# Two-station welding positioner with radiator fixtures

## Who needs it, and why
Radiator makers with one welding robot lose robot time while an operator loads. They need a floor-mounted positioner with two fixtures, so that one is loaded while the other is welded.

## The work
- Aluminium radiator, 4.2 kg: core 544 x 376 x 32 mm, with a tank of 56 x 384 x 42 mm at each end.
- The tank seams are welded from both faces.
- Radiators up to 1,000 x 450 mm must fit later, with other tooling.

## Targets
- Load: 250 kg a side, counting fixture and work, with its centre of gravity up to 125 mm off the turning axis.
- Stations change over in 5 s, some 100,000 times a year.
- The work turns a full turn either way, and half a turn in 2.5 s.
- Seams return to within ±0.2 mm.
- The radiator is loaded 600 to 800 mm above the floor.
- Mass: 1,300 kg at most.
- Factory cost: EUR 30,000 at most, without robot and amplifiers.

## It must fit
- A cell opening 2,660 mm wide, with brush strips on its posts. The machine closes it from 500 to at least 1,200 mm above the floor, keeps direct arc light from a standing operator's eyes, and gives a view of the work. The cell guards the space below.
- Lift-truck forks 120 x 50 mm, 750 mm between centres; M20 floor anchors.
- Three-phase 200 V, 5.4 kW of motors; amplifiers stand in the robot's cabinet.
- Welding return of 350 A a side.

## Environment and standards
- Indoors, with spatter, fume and arc light.
- Safety functions to ISO 13849-1, PL d.

## Making it
- 60 machines a year, in a steel fabrication and machining shop.
- Our lathe swings 300 mm. We can't grind gear teeth after hardening.

## Design

## What the load asks of each axis

A fixture at its limit needs 250 x 9.81 x 0.125 = 307 N m just to hold it level. With one side empty, the other pulls on the machine with 250 x 9.81 x 0.5 = 1.23 kN m, if the fixture axis lies 500 mm from the centre. I estimate the inertia of everything that changes stations at 550 kg m². At 55°/s and 45°/s², half a turn takes 180/55 + 55/45 = 4.5 s and needs 550 x 0.79 = 430 N m.

## Two stations in one opening

Two fixed stations side by side would each be some 1,700 mm wide, and the opening has 2,660. Swinging the fixtures over a horizontal axis fits the width. But a fixture sweeps a radius of about 312 mm, so that axis would stand at least 500 + 312 = 812 mm high, and the radiator would lie at 880. The limit is 800.

So an H-shaped frame turns about a vertical axis. Its fixture axes lie 500 mm out, which leaves 88 mm between the sweep and the beam, and 600 mm high, which puts the radiator at 668 to 710. A screen 2,620 mm wide stands on the beam and turns with it; its three dark windows give the view.

## A frame that stays true with one side empty

The beam is a closed box, 300 x 200 mm with 8 mm walls, welded from two bent channels. Each half carries 613 N m of twist over 733 mm. Before the openings are cut, that turns it by 5 x 10⁻⁵ rad, or 0.03 mm at the fixture axis. The twist with them is still to be worked out. An open section of the same plate would twist far more. At the hub, hatches and cable hole leave about 390 cm³. Half the loaded frame, 520 kg at 0.8 m, bends it there with 4.1 kN m, or 10.5 MPa.

A cast frame would need patterns, which 60 machines a year must pay for. The cost aim decides for laser-cut and bent S235. Welding pulls such a frame out of line, so the bearing seats are bored and their pads faced afterwards, in one set-up.

## Turning the frame with its cables in the middle

Ten cables and an earth lead must pass the index axis. I choose a bought hollow cycloidal reducer whose own bearings carry the frame. Its bore takes a cable tube of 82 mm inside diameter round an 80 mm conduit, and that bore sets the reducer's size.

A motor hung straight down from the top plate, whose underside is at 252 mm, would end 20 mm above the floor and couldn't be changed in place. Instead the 3 kW servo lies level behind the pedestal, on a 2:1 bevel gearbox. With gears of 29 and 126 teeth and the reducer's 35.61:1, the ratio is 309. That gives 9.8 x 309 x 0.76 = 2,300 N m and 58°/s. The torque is five times what the ramp needs, so a smaller motor is the first saving to examine.

We can't grind hardened teeth, so I cut the pair with 0.24 mm of backlash to allow for growth in the quench. Behind the reducer this is 0.24/126/35.61 = 5 x 10⁻⁵ rad, or 0.04 mm at the farthest seam.

## Twist instead of another collector

The axis swings between two stations and never runs on, so torsion cable does what a costly multi-circuit collector would. The cables hang free for 600 mm between two slit rubber stars on the axis. At the stops they twist by 186.6/0.6 = 311° a metre; the cable is rated for 360.

The range of ±185° is more than one turn, so a fixed block can't end it. The striker under the beam pushes a slide along a curved slot to one of two polyurethane buffers. An overrun brings ½ x 550 x 0.96² + 2,300 x 0.07 = 414 J. I design the stop for 45 kN, still to be tested.

## Turning the work

Each fixture hangs between a driven headstock and an idle tailstock. A 1.2 kW servo drives through 28:92 gears and a 32.54:1 hollow reducer: 5.7 x 107 x 0.76 = 463 N m against 307, at 112°/s. Two of these servos and the index motor use the 5.4 kW exactly. The head faceplate is 298 mm across, which just fits our lathe. The tail bearing aligns itself and its outer ring floats, so frame length and small errors of line don't load it.

## Keeping 350 A out of the bearings

The current leaves by the tail shaft, through a copper ring and two 200 A brushes, into two 35 mm² cables. A laminate plate, bushes and ceramic dowels insulate the fixture at the head; a laminate sleeve round the bearing does so at the tail. The fixture's 24 V signals pass a small slip ring, so no cable limits its turning.

## Holding a light part without denting it

Eight bought toggle clamps a side press through silicone pads. Two hold-downs give about 180 N each on the right tank. Two slanted rods give 130 N each on the left, of which 2 x 130 x sin 34° = 145 N acts downward. The radiator weighs 41 N, so it also stays put upside down, even if it is 0.8 mm undersize and each hold-down gives only 80 N. The 20 mm aluminium plate has windows under both tank seams. It is screwed to a steel frame 1,300 x 610 mm, so tooling changes without touching the axes.

## How the pieces are made

At 60 a year, plates are laser-cut, tubes sawn and round parts turned. The index gear ring, at 434 mm, is too large for the lathe and is milled. Reducers, servos, clamps and connectors are bought. Some pieces with two close fits, such as the stop's shelf and the top plate, are reamed together and kept as pairs, which spares us costly tolerances but means that a spare must be reamed to its mate.

## Assembly and service

The index drive goes into the pedestal, then the H-frame is lowered and bolted on. The harness is pulled next, with the floor frame on trestles, and waits in the arms until the head and tail stocks are in. Fixtures, covers and screen come last, and the clamps are set on a master radiator. The index motor comes out to the rear, the brushes are behind the tail covers, and a hatch in the beam's rear wall gives access to the two upper harness clamps. The lid on top of the beam slides out forward once the strip in front of the screen's feet is off; the rear screws and the stays hold the screen meanwhile.

## Check against the brief

- **Load:** the drive torque covers it, 463 N m against 307. Frame, bearings and joints are to be tested at full load.
- **Changeover:** met by calculation, 4.5 s; whether 0.5 s is enough for brake and settling is to be tested. Cable life at 100,000 changes a year is to be tested; the twist uses 83% of the rating at the stations and 86% at the stops.
- **Turning the work:** ±360° is met. Half a turn takes 1.64 s at full speed, which leaves 0.86 s for the ramps; to be tested.
- **±0.2 mm:** to be tested. The spur gears' share is small, but the reducers' lost motion must be measured.
- **Seams from both faces:** the plate's windows open them from below, but the long rails stand 13 mm beyond their ends, so the torch's path there must be worked out.
- **Loading height:** met, 668 to 710 mm.
- **Larger radiators:** there is room on the frame. With the feet of clamps and stops they need 1,224 x 586 mm of its 1,300 x 610. But the fixture's connector must move, and the long rails, 410 mm apart, cover at least 40 mm of each 450 mm seam from below. The torch's slanting reach is to be tested; if it fails, the frame needs narrower rails.
- **Mass:** about 1,100 kg by estimate; to be weighed.
- **Opening:** met in width, with 20 mm a side for the brushes, and in height, at 1,330 mm. Full closure is met by three removable strips of folded sheet steel. Without them, 15 mm slits would remain between beam and screen and beside each arm. The first would pass a flat sheet of light at about waist height, and an operator who stoops at the fixture could look into the arc. One strip stands on beam and arms in front of the screen's feet, under their front screws. The other two lie against the arms from 435 to 765 mm above the floor, under the screen's stays. Direct light is kept from standing eyes too: from the worst arc, 769 mm high and 642 mm behind the screen, it passes at 1,330 + 812 x 561/642 = 2,040 mm where the operator stands. An eye there at 1,600 mm looks through the windows' middle to 713 mm at the far axis, onto the work. The filter sheet is to be tested.
- **Forks, anchors and supply:** met; the fork windows are 132 x 82 mm at 750 mm centres, and six pads are anchored through 22 mm holes.
- **350 A:** the brushes are rated for 400 A together; the heat of the bundled cables is to be tested.
- **PL d:** the station switches are rated for it; the whole chain is to be validated.
- **Spatter and fume:** hood and covers shield motors and brushes; clamps, pads and the fixture's cable lie open and are to be tested.
- **Cost:** not costed; this must be done before release, against EUR 30,000. The fabricated frame, the twisting harness and the unground gears serve it.

One weakness stays. A front clamp left open reaches down to about 222 mm when its fixture stands upright, and the index motor's hood is 264 mm high. Between stations the controller therefore holds both fixtures within 45° of level, by their absolute encoders. At that limit, with the fixture upside down, a half-open handle can still hang to 268 mm, so its 4 mm above the hood are to be tested. If sag and overshoot, still to be worked out, use them up, the 45° must be narrowed.

design.py (build123d, millimetres) builds the pieces and their assembly, and ends with product, the parts list, where each made piece names the folder of its shop programs. Its other words: bodies: what moves as one, the first standing still; joins: how the copies of a body hold; joints: a tree, each at 0 in the pose drawn; stops: copies that meet at the end of a range; loops: pins that close a linkage; couples: gears, screws, belts and cables; followers: pushed along until they touch; cables: drawn only; order: each copy with the way it comes from, and how far; show: about six seconds of the product at work; stands: false if it is held, hung or bolted down; mounted: what a wall, door or bench holds; pushed: stays until it is moved on; bends: pressed aside as the other moves; carries: the load of its use; yearly: how many are made in a year; spec: the ratings, loads, sizes and flows of such a product; drives: what moves each axis; tools: tool points with their payload; tolerances: datums, sizes and fits that matter, by piece. Part 1 of 5:

FILE: design.py
"""Two-station H-frame welding positioner, 250 kg a side, with two radiator fixtures."""

import math

from build123d import *


def circle_of(count, d, start=0):
    """Spots evenly spaced on a bolt circle."""
    return [polar(d / 2, start + 360 * k / count) for k in range(count)]


def polar(r, angle, centre=(0, 0)):
    return centre[0] + r * math.cos(math.radians(angle)), centre[1] + r * math.sin(math.radians(angle))


def corners(x, y, centre=(0, 0)):
    return [(centre[0] + i * x, centre[1] + j * y) for i in (-1, 1) for j in (-1, 1)]


# ---------------------------------------------------------------- sizes
# Pairs are (from, to). Turned outlines are rows of (diameter, z) or (diameter, z, chamfer).

CLEAR = {4: 4.5, 5: 5.5, 6: 6.6, 8: 9, 10: 11, 12: 13.5, 16: 17.5}  # clearance holes, ISO 273
COUNTERBORE = {5: 10, 6: 11, 8: 14, 10: 18, 12: 20}
PITCH = {4: 0.7, 5: 0.8, 6: 1, 8: 1.25, 10: 1.5, 12: 1.75, 16: 2}
SLIP, EASY, TIGHT = 0.04, 0.12, 0.02  # the play that comes off a spigot in a turned and in a milled bore, and the grip of a bearing's seat
DOWEL_FLOAT = 1  # a dowel that only clocks its piece stands in a slot, and is so much free each way along it
EDGE_BREAK = 0.25  # on the cut edges of pieces too large to tumble, dressed by hand with a flap disc
RECESS = 3.2, 2.8  # widening and depth of the recess for a 2 mm O-ring at the mouth of a bore

AXIS_HEIGHT, AXIS_OUT = 600, 500  # the fixture axes, above the floor and from the index axis
INDEX_RANGE, FIXTURE_RANGE = 185, 360

# Floor frame
PAD, PAD_X, END_PAD_X, PAD_Y, ANCHOR_Y = (70, 120, 20), 490, 835, 265, 33
FRONT_LENGTH, REAR_LENGTH, FLOOR_HEIGHT, FLOOR_FLANGE, FLOOR_WALL, FLOOR_BEND, FLOOR_Y = 1750, 1070, 120, 60, 5, 6, 315
FLOOR_MID = PAD[2] + FLOOR_HEIGHT / 2
FORK_X, FORK_TUBE, FORK_WINDOW = 375, (150, 100, 5), (132, 82)
FORK_LENGTH = 2 * (FLOOR_Y - FLOOR_WALL)
PANEL, PANEL_X, PANEL_WINDOW, PANEL_SCREWS = (190, 96, 4), 195, (158, 66), corners(87, 36)
PANEL_PLUG_X, PANEL_SOCKET_X, SOCKET_THREAD = 27, -55, 24
PANEL_CUT_OUT, PANEL_PLUG_SCREWS = (60, 35), corners(41.5, 16)  # heavy-duty connector, size 10B
BASE, BASE_Z = (550, 630, 20), PAD[2] + FLOOR_HEIGHT
BASE_NOTCH = (-62, 62), (93, 340)  # for the index gearbox
# A pad under each corner of the base plate takes the weight to the floor inboard of the fork windows; these four are shimmed, not anchored
BEARER_X, BEARER_Y = BASE[0] / 2, FLOOR_Y - FLOOR_WALL - FLOOR_BEND - PAD[1] / 2
FLOOR_EARTH, BEAM_EARTH = (-40, 35), (60, 640)  # screws of the lead that bonds the H-frame: in the rear floor beam, and inside the beam's front wall
CELL_EARTH = 465, -25  # the screw on the front floor beam that takes the cell's earth strap

# Index harness
# Torsion cable hangs loose and twists between two cable stars on the index axis, one under the base plate and one under the beam's top. Each
# cable is clamped with 8 mm of slack. A smooth-bored conduit keeps it off the steel. Stars and clamps are split, so cables go in with their plugs on.
CABLE_HOLE, STAR_THICK, STAR_SLIT = 96, 20, 0.5
LOWER_STAR_Z, TWIST_LENGTH = 55, 600
UPPER_STAR_Z = LOWER_STAR_Z + STAR_THICK + TWIST_LENGTH
CONDUIT, CONDUIT_Z, CONDUIT_CLAMP_Z = (80, 68), (115, 615), 585  # size 70
STAR_WAYS = {"power": (polar(24, 247.5), 11), "signal": (polar(24, 292.5), 9), "return 1": (polar(24, 22.5), 11),
             "return 2": (polar(24, 337.5), 11), "encoder": ((-6, 0), 7)}  # side B's place and cable, toward its arm; side A's lie opposite
EARTH_WAY, EARTH_D = (0, 10), 6.5
CABLE_BEND = 3.3  # radius of a bend that doesn't flex, in diameters
SADDLE_LENGTH, SADDLE_BORE, SADDLE_SCREW_X, STRAP_EAR, STRAP_R = 190, CONDUIT[0] - 1, 82, 20, 55
HANGER, DRIVER_HOLE = (210, 95, 8), 20  # the lower saddle's plate, and the ways through the rear floor beam to its screws

# Pedestal
FOOT, FOOT_X, FOOT_Z = (135, 600, 12), 204.5, BASE_Z + BASE[2]
FOOT_BOLT_X, FOOT_BOLT_Y = 248, (-265, -190, 190, 265)
FOOT_WASHER, FOOT_LOCK_WASHER = (17, 30, 3), (16.2, 27.4, 3.5)  # ISO 7089 and DIN 127, M16
LEG, LEG_X, LEG_LENGTH, CAP = (80, 60, 5), 177, 542, 4
LEG_Z = FOOT_Z + FOOT[2] + LEG[1] / 2
LEG_PAD = 80, 550, 20
CROSS_TUBE, CROSS_Y = (60, 60, 4), -235
TOP, TOP_Z = (440, 570, 29), LEG_Z + LEG[1] / 2 + LEG_PAD[2]
TOP_FACE = TOP_Z + TOP[2]
TOP_SCREWS = corners(192, 205) + corners(160, 245)

# Index drive
INDEX_GEARS = dict(module=2, pinion=29, wheel=126, width=20)
INDEX_OFFSET = INDEX_GEARS["module"] * (INDEX_GEARS["pinion"] + INDEX_GEARS["wheel"]) / 2
INDEX_RATIO = 35.61
BACKLASH = 0.12  # of a pair of gears, in modules; the teeth are hobbed before they are hardened, and grow in the quench
# The motor lies level behind the pedestal, on a bevel gearbox, so it is changed where the machine stands and no grease is lost
INDEX_SERVO = dict(flange=130, thick=12, length=232, cap=(100, 32), pilot=110, circle=145, screw=8, shaft=28, collar=(35, 8), reach=60,
                   key=(8, 7, 40, 4), key_z=36, socket=40)
GEARBOX = dict(ratio=2, body=110, flange=(154, 110, 12), pilot=70, drop=62, neck=90, motor_flange=(142, 14), motor_face=179,
               shaft=28, collar=(36, 9), reach=48, end_screw=10, key=(8, 7, 32, 4), key_z=29)  # drop and motor_face place its input
GEARBOX_SCREWS = corners(66, 40)
HOOD_WIDTH, HOOD_HEIGHT, HOOD_LENGTH, HOOD_SCREWS = GEARBOX["motor_flange"][0], 115, 262, [(-122, -43), (-122, -103)]
HOOD_FOLD = [(-HOOD_WIDTH / 2, -HOOD_HEIGHT), (-HOOD_WIDTH / 2, 0), (HOOD_WIDTH / 2, 0), (HOOD_WIDTH / 2, -HOOD_HEIGHT)]  # its inner face
HOOD_AT = GEARBOX["motor_face"] - GEARBOX["motor_flange"][1] / 2 - HOOD_SCREWS[0][0], HOOD_WIDTH / 2 + 2 - GEARBOX["drop"]
INDEX_BEARING, INDEX_SEAL = (100, 125, 13), (90, 110, 8)
TOP_BORES = [(INDEX_BEARING[1], 15.5), (INDEX_SEAL[1], 5), (CABLE_HOLE, 0)]  # diameter, floor; the bearing's outer ring floats
RING_GROOVE = 385, 393, 2.3  # for a 3 mm O-ring, under and over the gear ring
RING_D, RING_BORE, RING_HEIGHT = 434, 380, 59
RING_BOLTS, RING_DOWELS, RING_DOWEL_DEPTH = circle_of(16, 410, 11.25), circle_of(2, 410), 17  # one dowel locates the ring, the other clocks it in a slot
RING_PORTS, RING_PORT_Z = (67.5, 112.5), 16  # grease inlet, and drain
# Grease goes in under the reducer, rises through it, and leaves with the air by a plug in the output flange, the highest place of the chamber
OUTLET_ANGLE, OUTLET_R, OUTLET_Z, OUTLET_WAYS, OUTLET_SEAL = 195, 148, 12, (8, 6), (16, 1.5)
OUTLET = polar(OUTLET_R, OUTLET_ANGLE)
RING_TOP = TOP_FACE + RING_HEIGHT
# A pinion is keyed, and clamped between its shaft's collar and a sunk DIN 440 washer on the shaft's end
INDEX_PINION = dict(hub=50, z=(31, 53), washer=(11, 34, 3))  # z: the teeth's start and end, from the mounting face
GEAR_PIN_SHANK, OUTPUT_PIN_SHANK = 7, 12  # how deep the pins sit in the reducers' input sleeves and outputs
PINION_RECESS = 1, 4  # wider than the washer, and deep
INDEX_WHEEL = dict(bore=110, circle=130, screw=6, sunk=7, z=-56)  # z from the reducer's seat
INDEX_FACE, INDEX_SPIGOT = 62, (120, 8)  # the reducer's output face above its seat, and the spigot on it
OUTPUT_D, OUTPUT_THICK, OUTPUT_SUNK = 380, 24, 13
OUTPUT_SCREWS, OUTPUT_DOWEL = circle_of(12, 250), polar(125, 15)
OUTPUT_Z = RING_TOP + INDEX_FACE
HUB_BOLTS = [polar(168, a + b) for a in (90, 270) for b in (-42, -15, 15, 42)]
HUB_DOWELS = circle_of(2, 336, 90)
INDEX_TUBE_SCREWS = circle_of(4, 104, 45)
INDEX_TUBE = [(82, -170, 0.5), (INDEX_SEAL[0], -170, 2), (INDEX_SEAL[0], 0), (118, 0, 0.5), (118, 6, 0.5), (82, 6, 2)]
INDEX_REDUCER = dict(flange=(RING_D, 28), pilot=RING_BORE - 0.2, back=-28, front=54, output=320, face=INDEX_FACE, spigot=INDEX_SPIGOT, sun=116,
                     tube=INDEX_SEAL[0], bolts=(RING_BOLTS, 12), taps=(OUTPUT_SCREWS, 12), dowel=(OUTPUT_DOWEL, 12), tube_taps=(INDEX_TUBE_SCREWS, 5),
                     wheel=INDEX_WHEEL, gears=INDEX_GEARS, bearing=INDEX_BEARING, journal=-RING_HEIGHT, grease=[OUTLET])

# Station switches and trailing stop
# The slide meets a buffer at 186.6 degrees. An overrun at full speed, loaded and with the rated torque still on, brings 410 J: the buffer gives
# 20 mm and 45 kN, which is 46 MPa at the striker's root, under a rib of the beam, and 170 MPa in the nearer dowel. The peak torque gives 19 kN.
# Both shelves and the slide stay outside the swing of a fixture that passes over them.
SWITCH_SHELF, STOP_SHELF = (190, 352, 280, 12), (150, 345, 386, 40)  # start and reach from the axis, width, thickness
SHELF_SCREWS, STOP_SCREWS, STOP_DOWELS = [(204, -125), (204, 125)], [(200, -130), (200, 130)], [(177, -165), (177, 165)]
STOP_SUNK, STOP_DOWEL, STOP_DOWEL_DEPTH, STOP_FORCE = 13, (16, 50), 22, 45000
STRIKER_R, STRIKER_Z, STRIKER_THICK, STRIKER_TIP, STRIKER_ROOT = 285, 326, 25, (44, 29), 164
FLAG_D, FLAG_R = 20, (332, 240)  # for stations B and A; they pass either side of the slide
SWITCH_LENGTH, SWITCH_GAP = 70, 2  # M12 x 1 barrel, IEC 60947-5-2
SLIDE_D, SLIDE_SHANK, SLIDE_HEAD, SLIDE_PLAY, SLIDE_SWING, SLIDE_WASHER = 64, 48, 25, 0.6, 17.5, 10
SLIDE_FOOT = -STOP_SHELF[3] - SLIDE_PLAY
STOP_SLIDE = [(0, SLIDE_FOOT), (SLIDE_SHANK, SLIDE_FOOT, 1), (SLIDE_SHANK, 0), (SLIDE_D, 0, 0.5), (SLIDE_D, SLIDE_HEAD, 3), (0, SLIDE_HEAD)]
BUFFER, BUFFER_SEAT = (63, 38), 61.5
BUFFER_ANGLE = SLIDE_SWING + 2 * math.degrees(math.asin((SLIDE_SHANK + BUFFER[0]) / 4 / STRIKER_R))
BUFFERS = [polar(STRIKER_R, s * BUFFER_ANGLE) for s in (-1, 1)]

# H-frame
ARM_X, ARM_WIDTH, ARM_HEIGHT, ARM_LENGTH, ARM_WALL, ARM_BEND = 733, 137, 315, 1328, 6, 8
BEAM_HEIGHT, BEAM_WIDTH, BEAM_WALL, BEAM_BEND = 300, 200, 8, 10
BEAM_TOP, BEAM_BOTTOM = AXIS_HEIGHT + BEAM_HEIGHT / 2, AXIS_HEIGHT - BEAM_HEIGHT / 2
HUB_THICK = BEAM_BOTTOM - OUTPUT_Z - OUTPUT_THICK
BEAM_RIBS, ARM_RIB_X, RIB_THICK = (-520, -STRIKER_R, STRIKER_R, 520), 96, 8
BEAM_HATCH, BEAM_LID, BEAM_LID_X = (306, 96), (350, 150, 2), -100
BEAM_LID_SCREWS = corners(160, 62)
HARNESS_HATCH, HARNESS_LID, HARNESS_LID_Z, HARNESS_LID_SCREWS = (196, 146), (222, 186, 2), 638, corners(103, 85)  # in the rear wall, at both clamps
ARM_PASSAGE, ARM_HATCH, ARM_LID, ARM_LID_SCREWS = (130, 200), (130, 70), (180, 115, 2), corners(77, 46)
ARM_VENT = 33, 124, 12  # across, up, diameter
SEAT_THICK, HEAD_SEAT, TAIL_SEAT = 15, (320, 286), (260, 260)
SEAT_FACE = ARM_WALL + SEAT_THICK
SEAT_PAD, HEAD_PAD, TAIL_PAD = 3, (300, 286), 230  # under the flanges of both stocks, faced after welding
HEAD_WINDOW, TAIL_WINDOW = ((-162, 133), (-132, 132)), ((-135, 135), (-115, 115))
COVER_SHEET, COVER_HEIGHT, COVER_DEPTH, COVER_X, COVER_BEVEL, COVER_FLANGE = 1.5, 280, 152, (-172, 143), 30, 21
COVER_SCREWS = [(x, y) for x in (COVER_X[0] - 12, COVER_X[1] + 12) for y in (-125, 125)]
COVER_FOLD = [(COVER_X[0] - COVER_FLANGE, COVER_SHEET), (COVER_X[0], COVER_SHEET), (COVER_X[0], COVER_DEPTH - COVER_BEVEL),
              (COVER_X[0] + COVER_BEVEL, COVER_DEPTH), (COVER_X[1] - COVER_BEVEL, COVER_DEPTH), (COVER_X[1], COVER_DEPTH - COVER_BEVEL),
              (COVER_X[1], COVER_SHEET), (COVER_X[1] + COVER_FLANGE, COVER_SHEET)]  # its outer face
TAIL_COVER, TAIL_COVER_SCREWS = (328, 284, 2), corners(155, 132)

# Headstock
HEAD_GEARS = dict(module=1.5, pinion=28, wheel=92, width=16)
HEAD_OFFSET = HEAD_GEARS["module"] * (HEAD_GEARS["pinion"] + HEAD_GEARS["wheel"]) / 2
HEAD_RATIO = 32.54
HEAD_SERVO = dict(flange=130, thick=12, length=172, cap=(100, 32), pilot=110, circle=145, screw=8, shaft=22, collar=(28, 9), reach=44,
                  end_screw=8, key=(6, 6, 25, 3.5), key_z=27, socket=23)
HEAD_BEARING, HEAD_SEAL = (60, 78, 10), (45, 62, 8)
HEAD_D = 298  # the largest that the lathe swings
CASE_SEAT, CASE_BODY, CASE_PILOT, CASE_CHAMBER = 260, 258, 182, 230
CASE_FRONT, CASE_SHELF, CASE_BACK = -16, 9, 86
GEAR_CASE = [(HEAD_D, CASE_FRONT, 1), (HEAD_D, -SEAT_PAD, 0.5), (CASE_SEAT - EASY, -SEAT_PAD), (CASE_SEAT - EASY, 21), (CASE_BODY, 23), (CASE_BODY, CASE_BACK, 1),
             (CASE_CHAMBER + RECESS[0], CASE_BACK), (CASE_CHAMBER + RECESS[0], CASE_BACK - RECESS[1]), (CASE_CHAMBER, CASE_BACK - RECESS[1], 0.3),
             (CASE_CHAMBER, 43), (CASE_PILOT, 43, 0.5), (CASE_PILOT, CASE_SHELF + RECESS[1], 0.3), (CASE_PILOT + RECESS[0], CASE_SHELF + RECESS[1]),
             (CASE_PILOT + RECESS[0], CASE_SHELF), (224, CASE_SHELF), (224, CASE_FRONT, 1)]
CASE_SCREWS, CASE_SUNK, CASE_PORT_Z = circle_of(8, 279, 22.5), 8.5, 56
ZERO_HOLE = 0, 138  # an 8 mm mastering pin through faceplate and gear case finds the axis's zero again
REDUCER_SCREWS = circle_of(8, 204, 22.5)
MOTOR_PLATE_SCREWS = [polar(123, a) for a in (0, 45, 90, 140, 220, 270, 315)]
# Grease goes in low in the motor plate, rises through gears and reducer, and leaves with the air by a plug on top of the gear case
MOTOR_PLATE_DOWEL, GREASE_INLET = polar(123, 22.5), (0, -98)
MOTOR_FACE, MOTOR_SPIGOT, MOTOR_LOBE, PINION_HOLE = 110, 82, (158, 136), 47
MOTOR_PLATE_BORES = [(HEAD_BEARING[1], 92.5), (HEAD_SEAL[1], 103), (50, MOTOR_FACE)]  # diameter, floor; the bearing's outer ring floats
HEAD_PINION = dict(hub=36, z=(31, 49), washer=(9, 28, 3))
HEAD_WHEEL = dict(bore=68, circle=82, screw=5, sunk=8, z=-69)
HEAD_FACE, HEAD_SPIGOT = -18, (80, 6)
HEAD_TUBE_SCREWS = circle_of(4, 62, 45)
CABLE_BORE = 38
HEAD_TUBE = [(CABLE_BORE, -5, 1), (76, -5, 0.5), (76, 0, 0.5), (HEAD_SEAL[0], 0), (HEAD_SEAL[0], 132, 1.7), (CABLE_BORE, 132, 0.5)]
HEAD_FRONT, FACEPLATE_SUNK = -38, 11
HEAD_FACEPLATE = [(HEAD_D, HEAD_FRONT, 1.5), (HEAD_D, HEAD_FACE, 0.5), (HEAD_SPIGOT[0], HEAD_FACE, 1), (HEAD_SPIGOT[0], HEAD_FRONT, 1)]
HEAD_FACE_SCREWS, HEAD_FACE_DOWEL = circle_of(8, 120, 22.5), (0, 60)
FACEPLATE_HOLES, FACEPLATE_DOWELS = circle_of(8, 200, 22.5), [(-66, -85), (66, -85)]
HEAD_REDUCER = dict(flange=(222, 13), pilot=CASE_PILOT - SLIP, back=-43, front=24, output=150, face=CASE_SHELF - HEAD_FACE, spigot=HEAD_SPIGOT, sun=64,
                    tube=HEAD_SEAL[0], bolts=(REDUCER_SCREWS, 10), taps=(HEAD_FACE_SCREWS, 10), dowel=(HEAD_FACE_DOWEL, 8), tube_taps=(HEAD_TUBE_SCREWS, 4),
                    wheel=HEAD_WHEEL, gears=HEAD_GEARS, bearing=HEAD_BEARING, journal=CASE_SHELF - MOTOR_SPIGOT, grease=[])

# Tailstock
TAIL_BEARING, TAIL_BEARING_Z, TAIL_FRONT_SEAL, TAIL_REAR_SEAL = (60, 110, 28), -40, (70, 90, 10), (50, 72, 8)
TAIL_SPIGOT, TAIL_BODY, TAIL_FLANGE, TAIL_NOSE = 140, 175, 17, -48
SLEEVE_D, SLEEVE_GRIP, SLEEVE_END, SLEEVE_LIP = 120, 0.08, -8, (100, -11)  # of laminate: it keeps the welding current out of the bearing
SLEEVE_BORE = TAIL_BEARING[1] + SLIP  # for a 22212 bearing; sized last, with the sleeve pressed into its housing, so the outer ring floats
BEARING_SLEEVE = [(SLEEVE_D + SLEEVE_GRIP, TAIL_NOSE), (SLEEVE_D + SLEEVE_GRIP, SLEEVE_END, 1), (SLEEVE_LIP[0], SLEEVE_END), SLEEVE_LIP,
                  (SLEEVE_BORE, SLEEVE_LIP[1]), (SLEEVE_BORE, TAIL_NOSE, 1)]
TAIL_HOUSING = [(TAIL_BODY, TAIL_NOSE, 2), (TAIL_BODY, -TAIL_FLANGE), (225, -TAIL_FLANGE, 1.5), (225, -SEAT_PAD, 0.5), (TAIL_SPIGOT - EASY, -SEAT_PAD),
                (TAIL_SPIGOT - EASY, 20, 1), (56, 20, 1), (56, 14), (TAIL_REAR_SEAL[1], 14), (TAIL_REAR_SEAL[1], 4, 1), (98, 4), (98, SLEEVE_END, 0.5),
                (SLEEVE_D, SLEEVE_END), (SLEEVE_D, TAIL_NOSE, 1)]
TAIL_SCREWS, TAIL_CAP_SCREWS, TAIL_PORT_Z = circle_of(6, 198), circle_of(6, 134), -26
TAIL_CAP_FACE = -58
TAIL_CAP = [(152, TAIL_CAP_FACE, 1), (152, TAIL_NOSE, 0.5), (TAIL_BEARING[1] - SLIP, TAIL_NOSE), (TAIL_BEARING[1] - SLIP, -43, 0.5),
            (TAIL_FRONT_SEAL[1], -43, 1), (TAIL_FRONT_SEAL[1], -55), (74, -55), (74, TAIL_CAP_FACE, 0.5)]
TAIL_FACE, TAIL_FRONT, TAIL_PILOT = -76, -98, 60
COLLECTOR_D, COLLECTOR_BORE, COLLECTOR_Z = 90, 48, (30, 64)
COLLECTOR_SEAT = COLLECTOR_BORE + 0.08  # the ring is shrunk on, and stays tight when the current warms it
TAIL_THREAD, TAIL_RELIEF = (60, 2, -12, 1), (57, -16, -12)  # M60 x 2 for a KMK 12 locknut
LOCKNUT_THICK, TAIL_END = 13, 66
TAIL_JOURNAL = TAIL_BEARING[0] + TIGHT
TAIL_SHAFT = [(CABLE_BORE, -86, 1), (TAIL_PILOT - SLIP, -86, 1), (TAIL_PILOT - SLIP, TAIL_FACE), (110, TAIL_FACE, 0.5), (110, -60, 0.5),
              (TAIL_FRONT_SEAL[0], -60), (TAIL_FRONT_SEAL[0], TAIL_BEARING_Z, 1.5), (TAIL_JOURNAL, TAIL_BEARING_Z), (TAIL_JOURNAL, TAIL_RELIEF[1]),
              (TAIL_THREAD[0], TAIL_RELIEF[2]), (TAIL_THREAD[0], TAIL_THREAD[3], 1.5), (TAIL_REAR_SEAL[0], TAIL_THREAD[3]), (TAIL_REAR_SEAL[0], COLLECTOR_Z[0], 0.4), (COLLECTOR_SEAT, COLLECTOR_Z[0]),
              (COLLECTOR_SEAT, TAIL_END, 1), (CABLE_BORE, TAIL_END, 1)]
GROMMET, GROMMET_WAYS = (42, 11), circle_of(3, 24, 90)
TAIL_FACEPLATE = [(240, TAIL_FRONT, 1.5), (240, TAIL_FACE, 1.5), (TAIL_PILOT, TAIL_FACE, 1), (TAIL_PILOT, -87), (GROMMET[0], -87), (GROMMET[0], TAIL_FRONT, 1)]
TAIL_FACE_SCREWS, TAIL_FACE_DOWEL = circle_of(6, 86), (0, 43)
COLLECTOR = [(COLLECTOR_D, COLLECTOR_Z[0], 1), (COLLECTOR_D, COLLECTOR_Z[1], 1), (COLLECTOR_BORE, COLLECTOR_Z[1], 0.5), (COLLECTOR_BORE, COLLECTOR_Z[0], 0.5)]
HOLDER, HOLDER_BORE, HOLDER_SLOT, HOLDER_SCREWS = (244, 120, 41), 96, (212, 30.2, 30), corners(104, 30)
HOLDER_CORNER, HOLDER_FACE = 6.5, SEAT_FACE + HOLDER[2]
BRUSH_END, BRUSH_WIDTH, BRUSH_HEIGHT, BRUSH_PAD, BRUSH_LUG_X, BRUSH_POCKET = 84, 30, 29.8, (68, 33), 57, (15, 8)
SPRING = dict(wire=1.6, outer=14, active_coils=6, free_length=42, fitted_length=HOLDER_SLOT[0] / 2 - BRUSH_END + BRUSH_POCKET[1])
KEEPER, KEEPER_X = (48, 84, 4), 95
WASHER = 6.4, 12, 1.6  # ISO 7089 M6
SLIP_RING = dict(spigot=52, grip=0.2, body=56, z=(71, 121), gland=(46, 0, 100), tether=(0, -54))  # for the fixture's signals, on the shaft's end

# Fixture frame; x as in the machine, y and z from the fixture axis
FRAME_X, FRAME_WIDTH, FRAME_TOP, STRIP = (-680, 620), 610, 5, 12
FRAME_MID, FRAME_LENGTH = sum(FRAME_X) / 2, FRAME_X[1] - FRAME_X[0]
LONG_RAIL, END_RAIL = (100, 60, 4), (80, 60, 4)
RAIL_Y, RAIL_Z = (FRAME_WIDTH - LONG_RAIL[0]) / 2, FRAME_TOP - STRIP - LONG_RAIL[1] / 2
END_RAIL_X = FRAME_X[0] + END_RAIL[0] / 2, FRAME_X[1] - END_RAIL[0] / 2
END_PLATE_R, END_PLATE_TOP, END_PLATE_THICK, ACCESS_HOLE = 118, -20, 12, 25
SHIM, FRAME_DOWEL = 3, (10, 30)  # the shim at the tail takes up what is left in the length of frame and beam
# At the head a laminate plate, bushes and ceramic dowels keep the welding current out of the reducer
HEAD_DOWEL, BUSH, BUSH_FLANGE, BUSH_HOLE, FRAME_WASHER = (10, 40), (12.2, 14.3, 12), (24, 2), 14.5, (13, 24, 2.5)
FRAME_SCREWS = [p for p in FACEPLATE_HOLES if p[1] < 0]
SPARE_HOLES = [FRAME_MID + s * x for s in (-1, 1) for x in (510, 560, 610)]
EARTH_BOLTS, WELD_NUT = [(-17, -285), (17, -285)], (8, 14, 6.5)  # spare points for a work lead

# Fixture plate and tooling
PLATE = 900, 590, 20
PLATE_TOP = FRAME_TOP + PLATE[2]
PLATE_SCREW_X, PLATE_DOWEL_X = (-220, 195), -70
PLATE_WINDOWS = [((-70, 35), (-200, -130)), ((-70, 35), (-50, 150))]
SEAM_WINDOW = [(150, -155, 10), (254, -155, 3), (254, -205, 10), (288, -205, 10)]  # half of it; it runs on under the whole tank seam
PLATE_STOP = 20, 30, 35
PLATE_STOP_X = [FRAME_MID + s * (PLATE[0] + PLATE_STOP[0]) / 2 for s in (-1, 1)]
CORE, TANK, TANK_Z, TANK_ROUND, NECK = (544, 376, 32), (56, 384), (68, 110), 12, (30, 24, 291)
TANK_X = CORE[0] / 2 + TANK[0]
REST, REST_AT, REST_SCREW_Y = (24, 60, TANK_Z[0] - PLATE_TOP), corners(312, 160), 17  # 28 clear of the seams
POST = [(24, 0, 0.5), (24, 98, 2), (CLEAR[8], 98), (CLEAR[8], 0)]
POST_AT = [(x, TANK[1] / 2 + 12) for x in (-304, 304)]
CORE_PIN_AT = [(x, CORE[1] / 2 + 6) for x in (-130, 130)]
PART_SWITCH_AT = -18, -90
CONNECTOR_AT, CONNECTOR_SCREWS, GLAND_AT = (20, RAIL_Y), corners(52.5, 22.5), (78, 0, 99)  # surface housing, size 16B

# Push-pull toggle clamps: x along the plunger, z from the base, origin under the pivot
PIVOT_Z, CRANK, LINK, PLUNGER_D, PLUNGER_TIP, CLAMP_BASE, HANDLE_LENGTH = 20, 11, 24, 12, 80, 3, 92
CLAMP_SCREWS = [(x, y) for x in (8, 46) for y in (-14.5, 14.5)]
PUSH = dict(locked=-7, open=166, bar=42)  # crank angles, and the handle's angle to the crank
SLANT = dict(locked=7, open=-107, bar=173)  # reverse action: the handle lies back when locked
PUSHER, PUSHER_HOLE, FRONT_CLAMP_X = (52, 52, 8), 12, 350
# Every clamp presses through a silicone pad, set at its spindle to be squeezed 14%: 180 N, and 80 N on a radiator 0.8 mm smaller. A rod's cap
# presses a tank's round corner with 130 N. That force holds the handle on its lug, past centre, with 3 N or more at the grip
BUMPER, BUMPER_SQUEEZE, PUSHER_BUMPER, BLOCK_BUMPER = (16, 10), 1.4, 31, 38
ROD_CAP, ROD_CAP_SQUEEZE, ROD_CAP_DEPTH = (16, 12), 2, 6
BUMPER_LEFT, BUMPER_GAP = BUMPER[1] - BUMPER_SQUEEZE, 14  # the gap lies between the work and what carries the spindle
SPINDLE_LENGTH, SPINDLE_FOOT, SPINDLE_OUT, SPINDLE_NUT = 25, 2, BUMPER_GAP - BUMPER_LEFT, (6, 10, 5.2)
PUSH_BLOCK = [(0, -15), (48, -15), (48, 47), (38, 47), (38, 13, 6), (0, 13)]
PUSH_BLOCK_WIDTH, PUSH_BLOCK_WEB, LOW_CLAMP_Y = 25, 14, (-150, 30)
SLANT_ANGLE, SLANT_Y, WEDGE_X, WEDGE_Y = 34, (-90, 90), (-14, 51), (-22, 43)
ROD_D, ROD_LENGTH, ROD_AT, ROD_TIP, CARRIER_THICK, CARRIER_R = 8, 150, (31, 50), 97, 10, 10
GUIDE = [(4, 0), (52, 0), (52, 8), (16, 8, 4), (16, 60), (4, 60)]
GUIDE_WIDTH, GUIDE_SCREWS = 15, [(27, ROD_AT[0]), (44, ROD_AT[0])]
ROD_POINT = polar(TANK_ROUND, 180 - SLANT_ANGLE, (-TANK_X + TANK_ROUND, TANK_Z[1] - TANK_ROUND))
SLANT_AT = polar(-ROD_AT[1], 90 - SLANT_ANGLE, polar(-ROD_TIP - ROD_CAP[1] + ROD_CAP_SQUEEZE, -SLANT_ANGLE, ROD_POINT))
WEDGE_SCREWS = [(8, -6), (8, 26)]

# Horizontal hold-down clamps: x toward the work, origin under the arm's pivot
HOLD_A, HOLD_B, HOLD_C, HOLD_D = (0, 24), (-3, 40), (-14.3, 28.9), (-33, 12)  # pins: base-arm, arm-handle, handle-link, link-base
HOLD_OPEN, HOLD_REACH = 75, 45
HOLD_SCREWS = [(x, y) for x in (-34, 0) for y in (-12, 12)]
RISER, RISER_Y, RISER_SCREW_X, HOLD_X = (72, 44, 70), (-85, 85), 20, 345
HOLD_FOOT = TANK_Z[1] + BUMPER_LEFT - PLATE_TOP - RISER[2]  # of the spindle

# Screen
SCREEN_WIDTH, SCREEN_Z, TUBE, MULLION, SKIN = 2620, (410, 1330), (30, 30, 2), (20, 20, 1.5), 1.5
POST_X, MULLION_X = 900, 268
SCREEN_FOOT, SCREEN_FOOT_X, SCREEN_SCREW_Y = (50, 110, 15), (-595, -320, 320, 595), 40
SILL_Z = BEAM_TOP + SCREEN_FOOT[2]
STAY_Z, STAY_D, STAY_ACCESS = (480, 720), 25, 12
STAY_LENGTH = POST_X - TUBE[0] / 2 - ARM_X - ARM_WIDTH - SKIN
# Folded strips close the slits under the screen and beside the arms. The beam's strip keeps clear of the feet's welds, and its edge stands in front of the beam's lid
BEAM_STRIP_Y, BEAM_STRIP_LENGTH, BEAM_STRIP_ROUND = (-19, -78.5), 2 * (ARM_X + ARM_WIDTH + 10), 12
ARM_STRIP = 33, -75  # how far it reaches outward behind the post, and forward along the arm
WINDOW, WINDOW_X, WINDOW_Z, WINDOW_ROUND = (362, 272), (-500, 0, 500), 1051, 16
BEZEL_THICK, BEZEL_RIM, BEZEL_BEVEL, BEZEL_SLOPE, PANE_THICK, RETAINER_THICK = 12, 9, 17, 30, 3, 2
WINDOW_CLEAR = [s - 2 * (BEZEL_RIM + BEZEL_BEVEL) for s in WINDOW]
WINDOW_SCREWS = [(x, y) for x in (-150, 0, 150) for y in (-129, 129)]


# ---------------------------------------------------------------- features

CUT = Mode.SUBTRACT
ON = (Align.CENTER, Align.CENTER, Align.MIN)


def span(size, middle=0):
    return middle - size / 2, middle + size / 2


def block(x, y, z, mode=Mode.ADD):
    with Locations((sum(x) / 2, sum(y) / 2, min(z))):
        Box(abs(x[1] - x[0]), abs(y[1] - y[0]), abs(z[1] - z[0]), align=ON, mode=mode)


def rounds(spots, d, z, plane=Plane.XY, mode=Mode.ADD):
    """Cylinders square to a plane, between two heights above it."""
    with Locations(*[plane.location * Pos(x, y, min(z)) for x, y in spots]):
        Cylinder(d / 2, abs(z[1] - z[0]), align=ON, mode=mode)


def holes(spots, d, z, plane=Plane.XY):
    rounds(spots, d, z, plane, CUT)


def sunk_holes(spots, screw, z, sunk):
    """Clearance holes, counterbored at the first of the two faces."""
    holes(spots, CLEAR[screw], z)
    holes(spots, COUNTERBORE[screw], (z[0], z[0] + math.copysign(sunk, z[1] - z[0])))


def lead_in(centre, d, z, down, size=0.5):
    """Chamfer at the mouth of a bore that goes down (-1) or up (1) from z."""
    with Locations(Pos(*centre, z) * Rot(0 if down > 0 else 180, 0, 0)):
        Cone(d / 2 + size, d / 2, size, align=ON, mode=CUT)


def slab(x, y, z, radius, plane=Plane.XY, mode=Mode.ADD):
    """A plate or window with round corners."""
    with BuildSketch(plane.offset(min(z))) as shape:
        with Locations((sum(x) / 2, sum(y) / 2)):
            RectangleRounded(x[1] - x[0], y[1] - y[0], radius)
    extrude(shape.sketch, abs(z[1] - z[0]), mode=mode)


def plate(size, radius):
    slab(span(size[0]), span(size[1]), (0, size[2]), radius)


def break_edges(piece):
    """Chamfers every square edge that the piece has so far."""
    normals = {}
    for face in piece.faces():
        for edge in face.edges():
            normals.setdefault(edge, []).append(face.normal_at(edge @ 0.5))
    chamfer([edge for edge, sides in normals.items() if sides[0].dot(sides[-1]) < 0.5], EDGE_BREAK)


def outline(points, plane=Plane.XY):
    """A face through corners (u, v) or (u, v, radius)."""
    if sum(a[0] * b[1] - a[1] * b[0] for a, b in zip(points, points[1:] + points[:1])) < 0:
        points = points[::-1]
    with BuildSketch(plane) as shape:
        Polygon(*[p[:2] for p in points], align=None)
        for u, v, radius in (p for p in points if len(p) > 2):
            fillet(shape.vertices().sort_by_distance((u, v, 0))[0], radius)
    return shape.sketch


def prism(points, z, plane=Plane.XY, mode=Mode.ADD):
    extrude(outline(points, plane.offset(min(z))), abs(z[1] - z[0]), dir=plane.z_dir, mode=mode)


def lever(a, b, radius, z, plane=Plane.XZ, mode=Mode.ADD):
    """A bar with round ends between two pins."""
    with BuildSketch(plane.offset(min(z))) as shape:
        with Locations(((a[0] + b[0]) / 2, (a[1] + b[1]) / 2)):
            SlotCenterToCenter(math.dist(a, b), 2 * radius, rotation=bearing_of(a, b))
    extrude(shape.sketch, abs(z[1] - z[0]), mode=mode)


def dowel_slot(spot, d, z, datum=(0, 0)):
    """It points at what locates the piece: its flanks clock the piece, and its length takes up the scatter of the dowel's distance."""
    lever(*[polar(s * DOWEL_FLOAT, bearing_of(datum, spot), spot) for s in (-1, 1)], (d + SLIP) / 2, z, Plane.XY, CUT)


def bearing_of(a, b):
    return math.degrees(math.atan2(b[1] - a[1], b[0] - a[0]))


def contour(rows):
    """The (radius, z) corners of a turned outline, with its chamfers."""
    points, out = [(row[0] / 2, row[1]) for row in rows], []
    for k, row in enumerate(rows):
        here = points[k]
        if len(row) == 2:
            out.append(here)
        else:
            out += [polar(row[2], bearing_of(here, other), here) for other in (points[k - 1], points[(k + 1) % len(rows)])]
    return out


def turned(rows, mode=Mode.ADD):
    revolve(outline(contour(rows), Plane.XZ), Axis.Z, mode=mode)


def box_tube(section, length):
    """Cold-formed hollow section, EN 10219, along z about the origin."""
    w, h, wall = section
    slab(span(w), span(h), span(length), 2 * wall)
    slab(span(w - 2 * wall), span(h - 2 * wall), span(length), wall, mode=CUT)


def channel_fold(height, flange):
    return [(-height / 2, flange), (-height / 2, 0), (height / 2, 0), (height / 2, flange)]


def folded(points, wall, radius, length, plane):
    """Bent sheet: one face runs through the points, and the metal lies to their left."""
    near, far = [], []
    for k, p in enumerate(points):
        ways = [bearing_of(a, b) for a, b in zip(points[max(k - 1, 0):k + 1], points[max(k - 1, 0) + 1:k + 2])]
        turn = (ways[-1] - ways[0] + 180) % 360 - 180
        q = polar(wall / math.cos(math.radians(turn / 2)), ways[0] + turn / 2 + 90, p)
        near.append((*p, radius + wall * (turn > 0)) if turn else p)
        far.append((*q, radius + wall * (turn < 0)) if turn else q)
    prism(near + far[::-1], span(length), plane)


def radial(angle, z):
    """A plane on the z axis that faces outward at that angle."""
    return Plane((0, 0, z), x_dir=(0, 0, 1), z_dir=(*polar(1, angle), 0))


def spur_teeth(module, teeth, z):
    """Involute teeth, 20 degrees, with a tooth centred on +x. The hob rounds the roots, which are drawn sharp"""
    pitch, pressure = module * teeth / 2, math.radians(20)
    base, root, tip = pitch * math.cos(pressure), pitch - 1.25 * module, pitch + module

    def half(r):
        roll = math.acos(min(base / r, 1))
        return math.degrees((math.pi - BACKLASH) * module / 4 / pitch + math.tan(pressure) - pressure - math.tan(roll) + roll)

    radii, edges = [root + (tip - root) * k / 5 for k in range(6)], []
    for at in (360 * k / teeth for k in range(teeth)):
        rise, fall = [[Vector(*polar(r, at + hand * half(r)), z[0]) for r in radii] for hand in (-1, 1)]
        edges += [Edge.make_spline(rise), Edge.make_three_point_arc(rise[-1], (*polar(tip, at), z[0]), fall[-1]), Edge.make_spline(fall[::-1]),
                  Edge.make_line(fall[0], (*polar(root, at + 360 / teeth - half(root)), z[0]))]
    extrude(Face(Wire(edges)), z[1] - z[0], dir=(0, 0, 1))


ACROSS = Plane((0, 0, 0), x_dir=(0, 0, 1), z_dir=(0, 1, 0))  # z as x, x as y, facing +y


# ---------------------------------------------------------------- floor frame and pedestal

def make_floor_pad():
    with BuildPart() as pad:
        plate(PAD, 5)
        holes([(0, ANCHOR_Y)], 22, (0, PAD[2]))  # for an M20 anchor
    return pad.part


def floor_channel(length):
    folded(channel_fold(FLOOR_HEIGHT, FLOOR_FLANGE), FLOOR_WALL, FLOOR_BEND, length, Plane.YZ)
    for x in (-FORK_X, FORK_X):
        slab(span(FORK_WINDOW[0], x), span(FORK_WINDOW[1]), (0, FLOOR_WALL), 8, mode=CUT)


def make_front_floor_beam():
    with BuildPart() as beam:
        floor_channel(FRONT_LENGTH)
        break_edges(beam)
        holes([CELL_EARTH], 8, (0, FLOOR_WALL))
    return beam.part


def make_rear_floor_beam():
    with BuildPart() as beam:
        floor_channel(REAR_LENGTH)
        break_edges(beam)
        for x in (-PANEL_X, PANEL_X):
            slab(span(PANEL_WINDOW[0], x), span(PANEL_WINDOW[1]), (0, FLOOR_WALL), 8, mode=CUT)
            holes([(x + u, v) for u, v in PANEL_SCREWS], 5, (0, FLOOR_WALL))
        holes([FLOOR_EARTH], 5, (0, FLOOR_WALL))
        holes([(x, LOWER_STAR_Z + z - FLOOR_MID) for x, z in SADDLE_SCREWS], DRIVER_HOLE, (0, FLOOR_WALL))
    return beam.part


def make_fork_tube():
    with BuildPart() as tube:
        box_tube(FORK_TUBE, FORK_LENGTH)
    return tube.part


def make_base_plate():
    with BuildPart() as base:
        through = 0, BASE[2]
        plate(BASE, 10)
        slab(*BASE_NOTCH, through, 15, mode=CUT)
        holes([(0, 0)], CABLE_HOLE, through)
        break_edges(base)
        holes([(x, y) for x in (-FOOT_BOLT_X, FOOT_BOLT_X) for y in FOOT_BOLT_Y], 16, through)
    return base.part


def make_connector_plate():
    with BuildPart() as panel:
        through = 0, PANEL[2]
        plate(PANEL, 5)
        slab(span(PANEL_CUT_OUT[0], PANEL_PLUG_X), span(PANEL_CUT_OUT[1]), through, 2, mode=CUT)
        holes([(PANEL_PLUG_X + x, y) for x, y in PANEL_PLUG_SCREWS], 4, through)
        holes([(PANEL_SOCKET_X, 0)], SOCKET_THREAD + 0.5, through)
        holes(PANEL_SCREWS, CLEAR[5], through)
    return panel.part


SADDLE_BACK, SADDLE_SCREWS = BEAM_WALL - BEAM_WIDTH / 2, [(x, STAR_THICK / 2) for x in (-SADDLE_SCREW_X, SADDLE_SCREW_X)]


def make_harness_saddle():
    """The welded half of a clamp for a cable star or the conduit; in the beam it stands on the front wall."""
    with BuildPart() as saddle:
        block(span(SADDLE_LENGTH), (SADDLE_BACK, 0), (0, STAR_THICK))
        holes([(0, 0)], SADDLE_BORE, (0, STAR_THICK))
        holes(SADDLE_SCREWS, 8, (0, 18), Plane.XZ)
    return saddle.part


def make_saddle_hanger():
    """Carries the lower star's saddle under the base plate."""
    with BuildPart() as hanger:
        plate(HANGER, 3)
    return hanger.part


def make_harness_strap():
    with BuildPart() as strap:
        rounds([(0, 0)], 2 * STRAP_R, (0, STAR_THICK))
        block(span(SADDLE_LENGTH), (0, STRAP_EAR), (0, STAR_THICK))
        block(span(SADDLE_LENGTH), (-STRAP_R, 0), (0, STAR_THICK), CUT)
        holes([(0, 0)], SADDLE_BORE, (0, STAR_THICK))
        holes(SADDLE_SCREWS, CLEAR[8], (-STRAP_EAR, 0), Plane.XZ)
    return strap.part


def make_pedestal_foot():
    with BuildPart() as foot:
        plate(FOOT, 8)
        holes([(FOOT_BOLT_X - FOOT_X, y) for y in FOOT_BOLT_Y], CLEAR[16], (0, FOOT[2]))
    return foot.part


def make_pedestal_leg():
    with BuildPart() as leg:
        box_tube(LEG, LEG_LENGTH)
    return leg.part


def make_tube_cap():
    """Closes the pedestal's legs and the end rails of the fixture frames."""
    with BuildPart() as cap:
        plate((*LEG[:2], CAP), 2 * END_RAIL[2])
    return cap.part


def make_leg_pad():
    with BuildPart() as pad:
        plate(LEG_PAD, 3)
        holes([(x - LEG_X, y) for x, y in TOP_SCREWS if x > 0], 12, (0, LEG_PAD[2]))
    return pad.part


def make_cross_tube():
    with BuildPart() as tube:
        box_tube(CROSS_TUBE, 2 * LEG_X - LEG[0])
    return tube.part


# ---------------------------------------------------------------- index drive

def ring_groove(face):
    inner, outer, depth = RING_GROOVE
    turned([(inner, face), (inner, face - depth), (outer, face - depth), (outer, face)], CUT)


def make_top_plate():
    """Carries the index gearbox below and the gear ring above."""
    with BuildPart() as top:
        through, motor = (0, TOP[2]), (0, INDEX_OFFSET)
        plate(TOP, 10)
        break_edges(top)
        ring_groove(TOP[2])
        for d, floor in TOP_BORES:
            holes([(0, 0)], d, (floor, TOP[2]))
        lead_in((0, 0), TOP_BORES[0][0], TOP[2], -1)
        holes([motor], GEARBOX["pilot"], through)
        holes([motor], GEARBOX["pilot"] + RECESS[0], (0, RECESS[1]))
        holes([(x, y + INDEX_OFFSET) for x, y in GEARBOX_SCREWS], 10, (0, 16))
        holes(TOP_SCREWS, CLEAR[12], through)
        holes(RING_BOLTS, 12, through)
        holes(RING_DOWELS, 10, (TOP[2] - 15, TOP[2]))
        holes(SHELF_SCREWS, 10, through)
        holes([(-x, y) for x, y in STOP_SCREWS], 12, through)
        holes([(-x, y) for x, y in STOP_DOWELS], STOP_DOWEL[0], (TOP[2] - STOP_DOWEL_DEPTH, TOP[2]))
    return top.part


def make_gear_ring():
    with BuildPart() as ring:
        rounds([(0, 0)], RING_D, (0, RING_HEIGHT))
        holes([(0, 0)], RING_BORE, (0, RING_HEIGHT))
        lead_in((0, 0), RING_BORE, RING_HEIGHT, -1)
        ring_groove(RING_HEIGHT)
        holes(RING_BOLTS, CLEAR[12], (0, RING_HEIGHT))
        holes(RING_DOWELS[:1], 10, (0, RING_DOWEL_DEPTH))
        dowel_slot(RING_DOWELS[1], 10, (0, RING_DOWEL_DEPTH))
        for angle in RING_PORTS:  # M10 x 1
            holes([(0, 0)], 10, (RING_BORE / 2 - 1, RING_D / 2), radial(angle, RING_PORT_Z))
    return ring.part


def make_index_hood():
    """Keeps spatter off the index motor; its top lies on z = 0."""
    with BuildPart() as hood:
        folded(HOOD_FOLD, COVER_SHEET, COVER_SHEET, HOOD_LENGTH, Plane.XZ)
        break_edges(hood)
        holes(HOOD_SCREWS, CLEAR[5], span(2 * HOOD_WIDTH), Plane.YZ)
    return hood.part


def keyway_top(drive):
    width, height, length, depth = drive["key"]
    return drive["shaft"] / 2 + height - depth + 0.3  # DIN 6885


def washer_seat(sizes):
    """The diameter and the floor of a pinion's recess."""
    return sizes["washer"][1] + PINION_RECESS[0], sizes["z"][1] - PINION_RECESS[1]


def pinion(gears, sizes, drive):
    start, (step, end), (recess, floor) = drive["collar"][1], sizes["z"], washer_seat(sizes)
    with BuildPart() as wheel:
        spur_teeth(gears["module"], gears["pinion"], (step, end))
        turned([(0, start), (sizes["hub"], start, 1), (sizes["hub"], step), (0, step)])
        holes([(0, 0)], drive["shaft"], (start, end))
        holes([(0, 0)], recess, (floor, end))
        lead_in((0, 0), drive["shaft"], start, 1)
        lead_in((0, 0), recess, end, -1)
        block((0, keyway_top(drive)), span(drive["key"][0]), (start, end), CUT)
    return wheel.part


def wheel_screws(sizes):
    return circle_of(6, sizes["circle"])


def wheel_dowel(sizes):
    return polar(sizes["circle"] / 2, 30)


def wheel_recess(sizes):
    """Takes the screws' heads."""
    return sizes["circle"] + COUNTERBORE[sizes["screw"]] + 3

def centre_gear(gears, sizes):
    """Lies on the flange of the reducer's input sleeve with its top face."""
    with BuildPart() as wheel:
        through = 0, gears["width"]
        spur_teeth(gears["module"], gears["wheel"], through)
        holes([(0, 0)], sizes["bore"], through)
        lead_in((0, 0), sizes["bore"], gears["width"], -1)
        holes([(0, 0)], wheel_recess(sizes), (0, sizes["sunk"]))
        lead_in((0, 0), wheel_recess(sizes), 0, 1)
        holes(wheel_screws(sizes), CLEAR[sizes["screw"]], through)
        holes([wheel_dowel(sizes)], 6, through)
    return wheel.part


def make_index_pinion():
    return pinion(INDEX_GEARS, INDEX_PINION, GEARBOX)


def make_index_gear():
    return centre_gear(INDEX_GEARS, INDEX_WHEEL)


def make_index_cable_tube():
    with BuildPart() as tube:
        turned(INDEX_TUBE)
        holes(INDEX_TUBE_SCREWS, CLEAR[5], (0, 6))
    return tube.part


def make_output_flange():
    with BuildPart() as flange:
        through = OUTPUT_THICK, 0
        rounds([(0, 0)], OUTPUT_D, through)
        holes([(0, 0)], INDEX_SPIGOT[0], through)
        lead_in((0, 0), INDEX_SPIGOT[0], 0, 1)
        sunk_holes(OUTPUT_SCREWS, 12, through, OUTPUT_SUNK)
        holes(HUB_BOLTS, 16, through)
        holes(HUB_DOWELS, 12, through)
        dowel_slot(OUTPUT_DOWEL, 12, through)
        holes([OUTLET], OUTLET_SEAL[0], (0, OUTLET_SEAL[1]))
        holes([OUTLET], OUTLET_WAYS[0], (0, OUTLET_Z + 4))
        holes([(0, 0)], OUTLET_WAYS[1], (OUTLET_R, OUTPUT_D / 2), radial(OUTLET_ANGLE, OUTLET_Z))
        holes([(0, 0)], 10, (OUTPUT_D / 2 - 11, OUTPUT_D / 2), radial(OUTLET_ANGLE, OUTLET_Z))  # M10 x 1
    return flange.part


def shelf(start, reach, width, thick):
    slab((start, 2 * reach), span(width), (0, thick), 5)
    rounds([(0, 0)], 2 * reach, (0, thick), mode=Mode.INTERSECT)
    holes([(0, 0)], RING_D + 6, (0, thick))


def make_switch_shelf():
    with BuildPart() as bracket:
        through = 0, SWITCH_SHELF[3]
        shelf(*SWITCH_SHELF)
        holes(SHELF_SCREWS, CLEAR[10], through)
        holes([(r, 0) for r in FLAG_R], 12, through)  # M12 x 1
    return bracket.part


def make_stop_shelf():
    with BuildPart() as bracket:
        through = STOP_SHELF[3], 0
        shelf(*STOP_SHELF)
        with BuildSketch() as slot:
            SlotArc(Edge.make_three_point_arc(BUFFERS[0], (STRIKER_R, 0), BUFFERS[1]), SLIDE_SHANK + SLIDE_PLAY)
        extrude(slot.sketch, STOP_SHELF[3], both=True, mode=CUT)
        holes(BUFFERS, BUFFER_SEAT, through)
        sunk_holes(STOP_SCREWS, 12, through, STOP_SUNK)
        holes(STOP_DOWELS, STOP_DOWEL[0], through)
    return bracket.part


def make_stop_slide():
    """The striker pushes it along its curved slot to either buffer, so that the axis can pass half a turn both ways."""
    with BuildPart() as slide:
        turned(STOP_SLIDE)
        holes([(0, 0)], 16, (SLIDE_FOOT, SLIDE_FOOT + 29))
    return slide.part


def make_stop_washer():
    with BuildPart() as washer:
        rounds([(0, 0)], SLIDE_D, (0, SLIDE_WASHER))
        holes([(0, 0)], CLEAR[16], (0, SLIDE_WASHER))
    return washer.part


def round_bar(d, length):
    with BuildPart() as bar:
        rounds([(0, 0)], d, (0, length))
    return bar.part


def make_striker():
    """A gusset across the beam's underside, whose tip meets the trailing stop."""
    half = [(STRIKER_TIP[0] / 2, 0), (STRIKER_TIP[0] / 2, STRIKER_TIP[1], 20), (STRIKER_ROOT / 2, BEAM_BOTTOM - STRIKER_Z)]
    with BuildPart() as striker:
        prism(half + [(-x, *rest) for x, *rest in half[::-1]], (0, STRIKER_THICK))
    return striker.part


def make_switch_flag():
    """One for each station."""
    return round_bar(FLAG_D, BEAM_BOTTOM - STRIKER_Z)


# ---------------------------------------------------------------- H-frame

def make_hub_plate():
    with BuildPart() as hub:
        through = 0, HUB_THICK
        rounds([(0, 0)], OUTPUT_D, through)
        holes([(0, 0)], CABLE_HOLE, through)
        holes(HUB_BOLTS, CLEAR[16], through)
        holes(HUB_DOWELS[:1], 12, through)
        dowel_slot(HUB_DOWELS[1], 12, through)
    return hub.part


def beam_channel(hand):
    """Half of the beam: the web lies on z = 0, +y is up, and the two halves are welded along the flanges' edges."""
    seam = BEAM_WIDTH / 2
    top, bottom = (BEAM_HEIGHT / 2 - BEAM_WALL, BEAM_HEIGHT / 2), (-BEAM_HEIGHT / 2, BEAM_WALL - BEAM_HEIGHT / 2)
    with BuildPart() as half:
        folded(channel_fold(BEAM_HEIGHT, seam), BEAM_WALL, BEAM_BEND, 2 * ARM_X, Plane.YZ)
        slab(span(BEAM_HATCH[1], seam), span(BEAM_HATCH[0], hand * BEAM_LID_X), top, 15, ACROSS, CUT)
        holes([(seam, 0)], CABLE_HOLE, bottom, ACROSS)
        holes([(seam + y, hand * BEAM_LID_X + x) for x, y in BEAM_LID_SCREWS if y < 0], 6, top, ACROSS)
        holes([(seam - SCREEN_SCREW_Y, x) for x in SCREEN_FOOT_X], 8, top, ACROSS)
        if hand > 0:
            level = HARNESS_LID_Z - AXIS_HEIGHT
            slab(span(HARNESS_HATCH[0]), span(HARNESS_HATCH[1], level), (0, BEAM_WALL), 15, mode=CUT)
            holes([(x, level + y) for x, y in HARNESS_LID_SCREWS], 6, (0, BEAM_WALL))
        else:
            holes([(-BEAM_EARTH[0], BEAM_EARTH[1] - AXIS_HEIGHT)], 5, (0, BEAM_WALL))
    return half.part


def make_front_beam_channel():
    return beam_channel(-1)


def make_rear_beam_channel():
    return beam_channel(1)


def rib(width, height, clip, way):
    with BuildPart() as web:
        w, h = width / 2, height / 2
        prism([(w, h - clip), (w - clip, h), (clip - w, h), (-w, h - clip), (-w, clip - h), (clip - w, -h), (w - clip, -h), (w, clip - h)], (0, RIB_THICK))
        slab(span(way[0]), span(way[1]), (0, RIB_THICK), 25, mode=CUT)
    return web.part


def make_beam_rib():
    return rib(BEAM_WIDTH - 2 * BEAM_WALL, BEAM_HEIGHT - 2 * BEAM_WALL - 1, 15, ARM_PASSAGE)


def make_arm_rib():
    return rib(ARM_WIDTH - 2 * ARM_WALL, ARM_HEIGHT - 2 * ARM_WALL - 1, 15, (85, 230))


def arm_channel(head):
    """Half of an arm, with its share of the two hatches; head is the x of the headstock."""
    seam, top = ARM_WIDTH / 2, (ARM_HEIGHT / 2 - ARM_WALL, ARM_HEIGHT / 2)
    folded(channel_fold(ARM_HEIGHT, seam), ARM_WALL, ARM_BEND, ARM_LENGTH, Plane.YZ)
    for x in (head, -head):
        slab(span(ARM_HATCH[1], seam), span(ARM_HATCH[0], x), top, 12, ACROSS, CUT)
        holes([(seam + v, x + u) for u, v in ARM_LID_SCREWS if v < 0], 6, top, ACROSS)


def make_inner_arm_channel():
    with BuildPart() as half:
        web = 0, ARM_WALL
        arm_channel(AXIS_OUT)
        slab(span(ARM_PASSAGE[0]), span(ARM_PASSAGE[1]), web, 25, mode=CUT)
        holes([(AXIS_OUT, 0)], CASE_SEAT + 1, web)
        holes([(AXIS_OUT + x, y) for x, y in CASE_SCREWS], CLEAR[8], web)
        holes([(-AXIS_OUT, 0)], TAIL_SPIGOT + 1, web)
        holes([(x - AXIS_OUT, y) for x, y in TAIL_SCREWS], CLEAR[10], web)
    return half.part
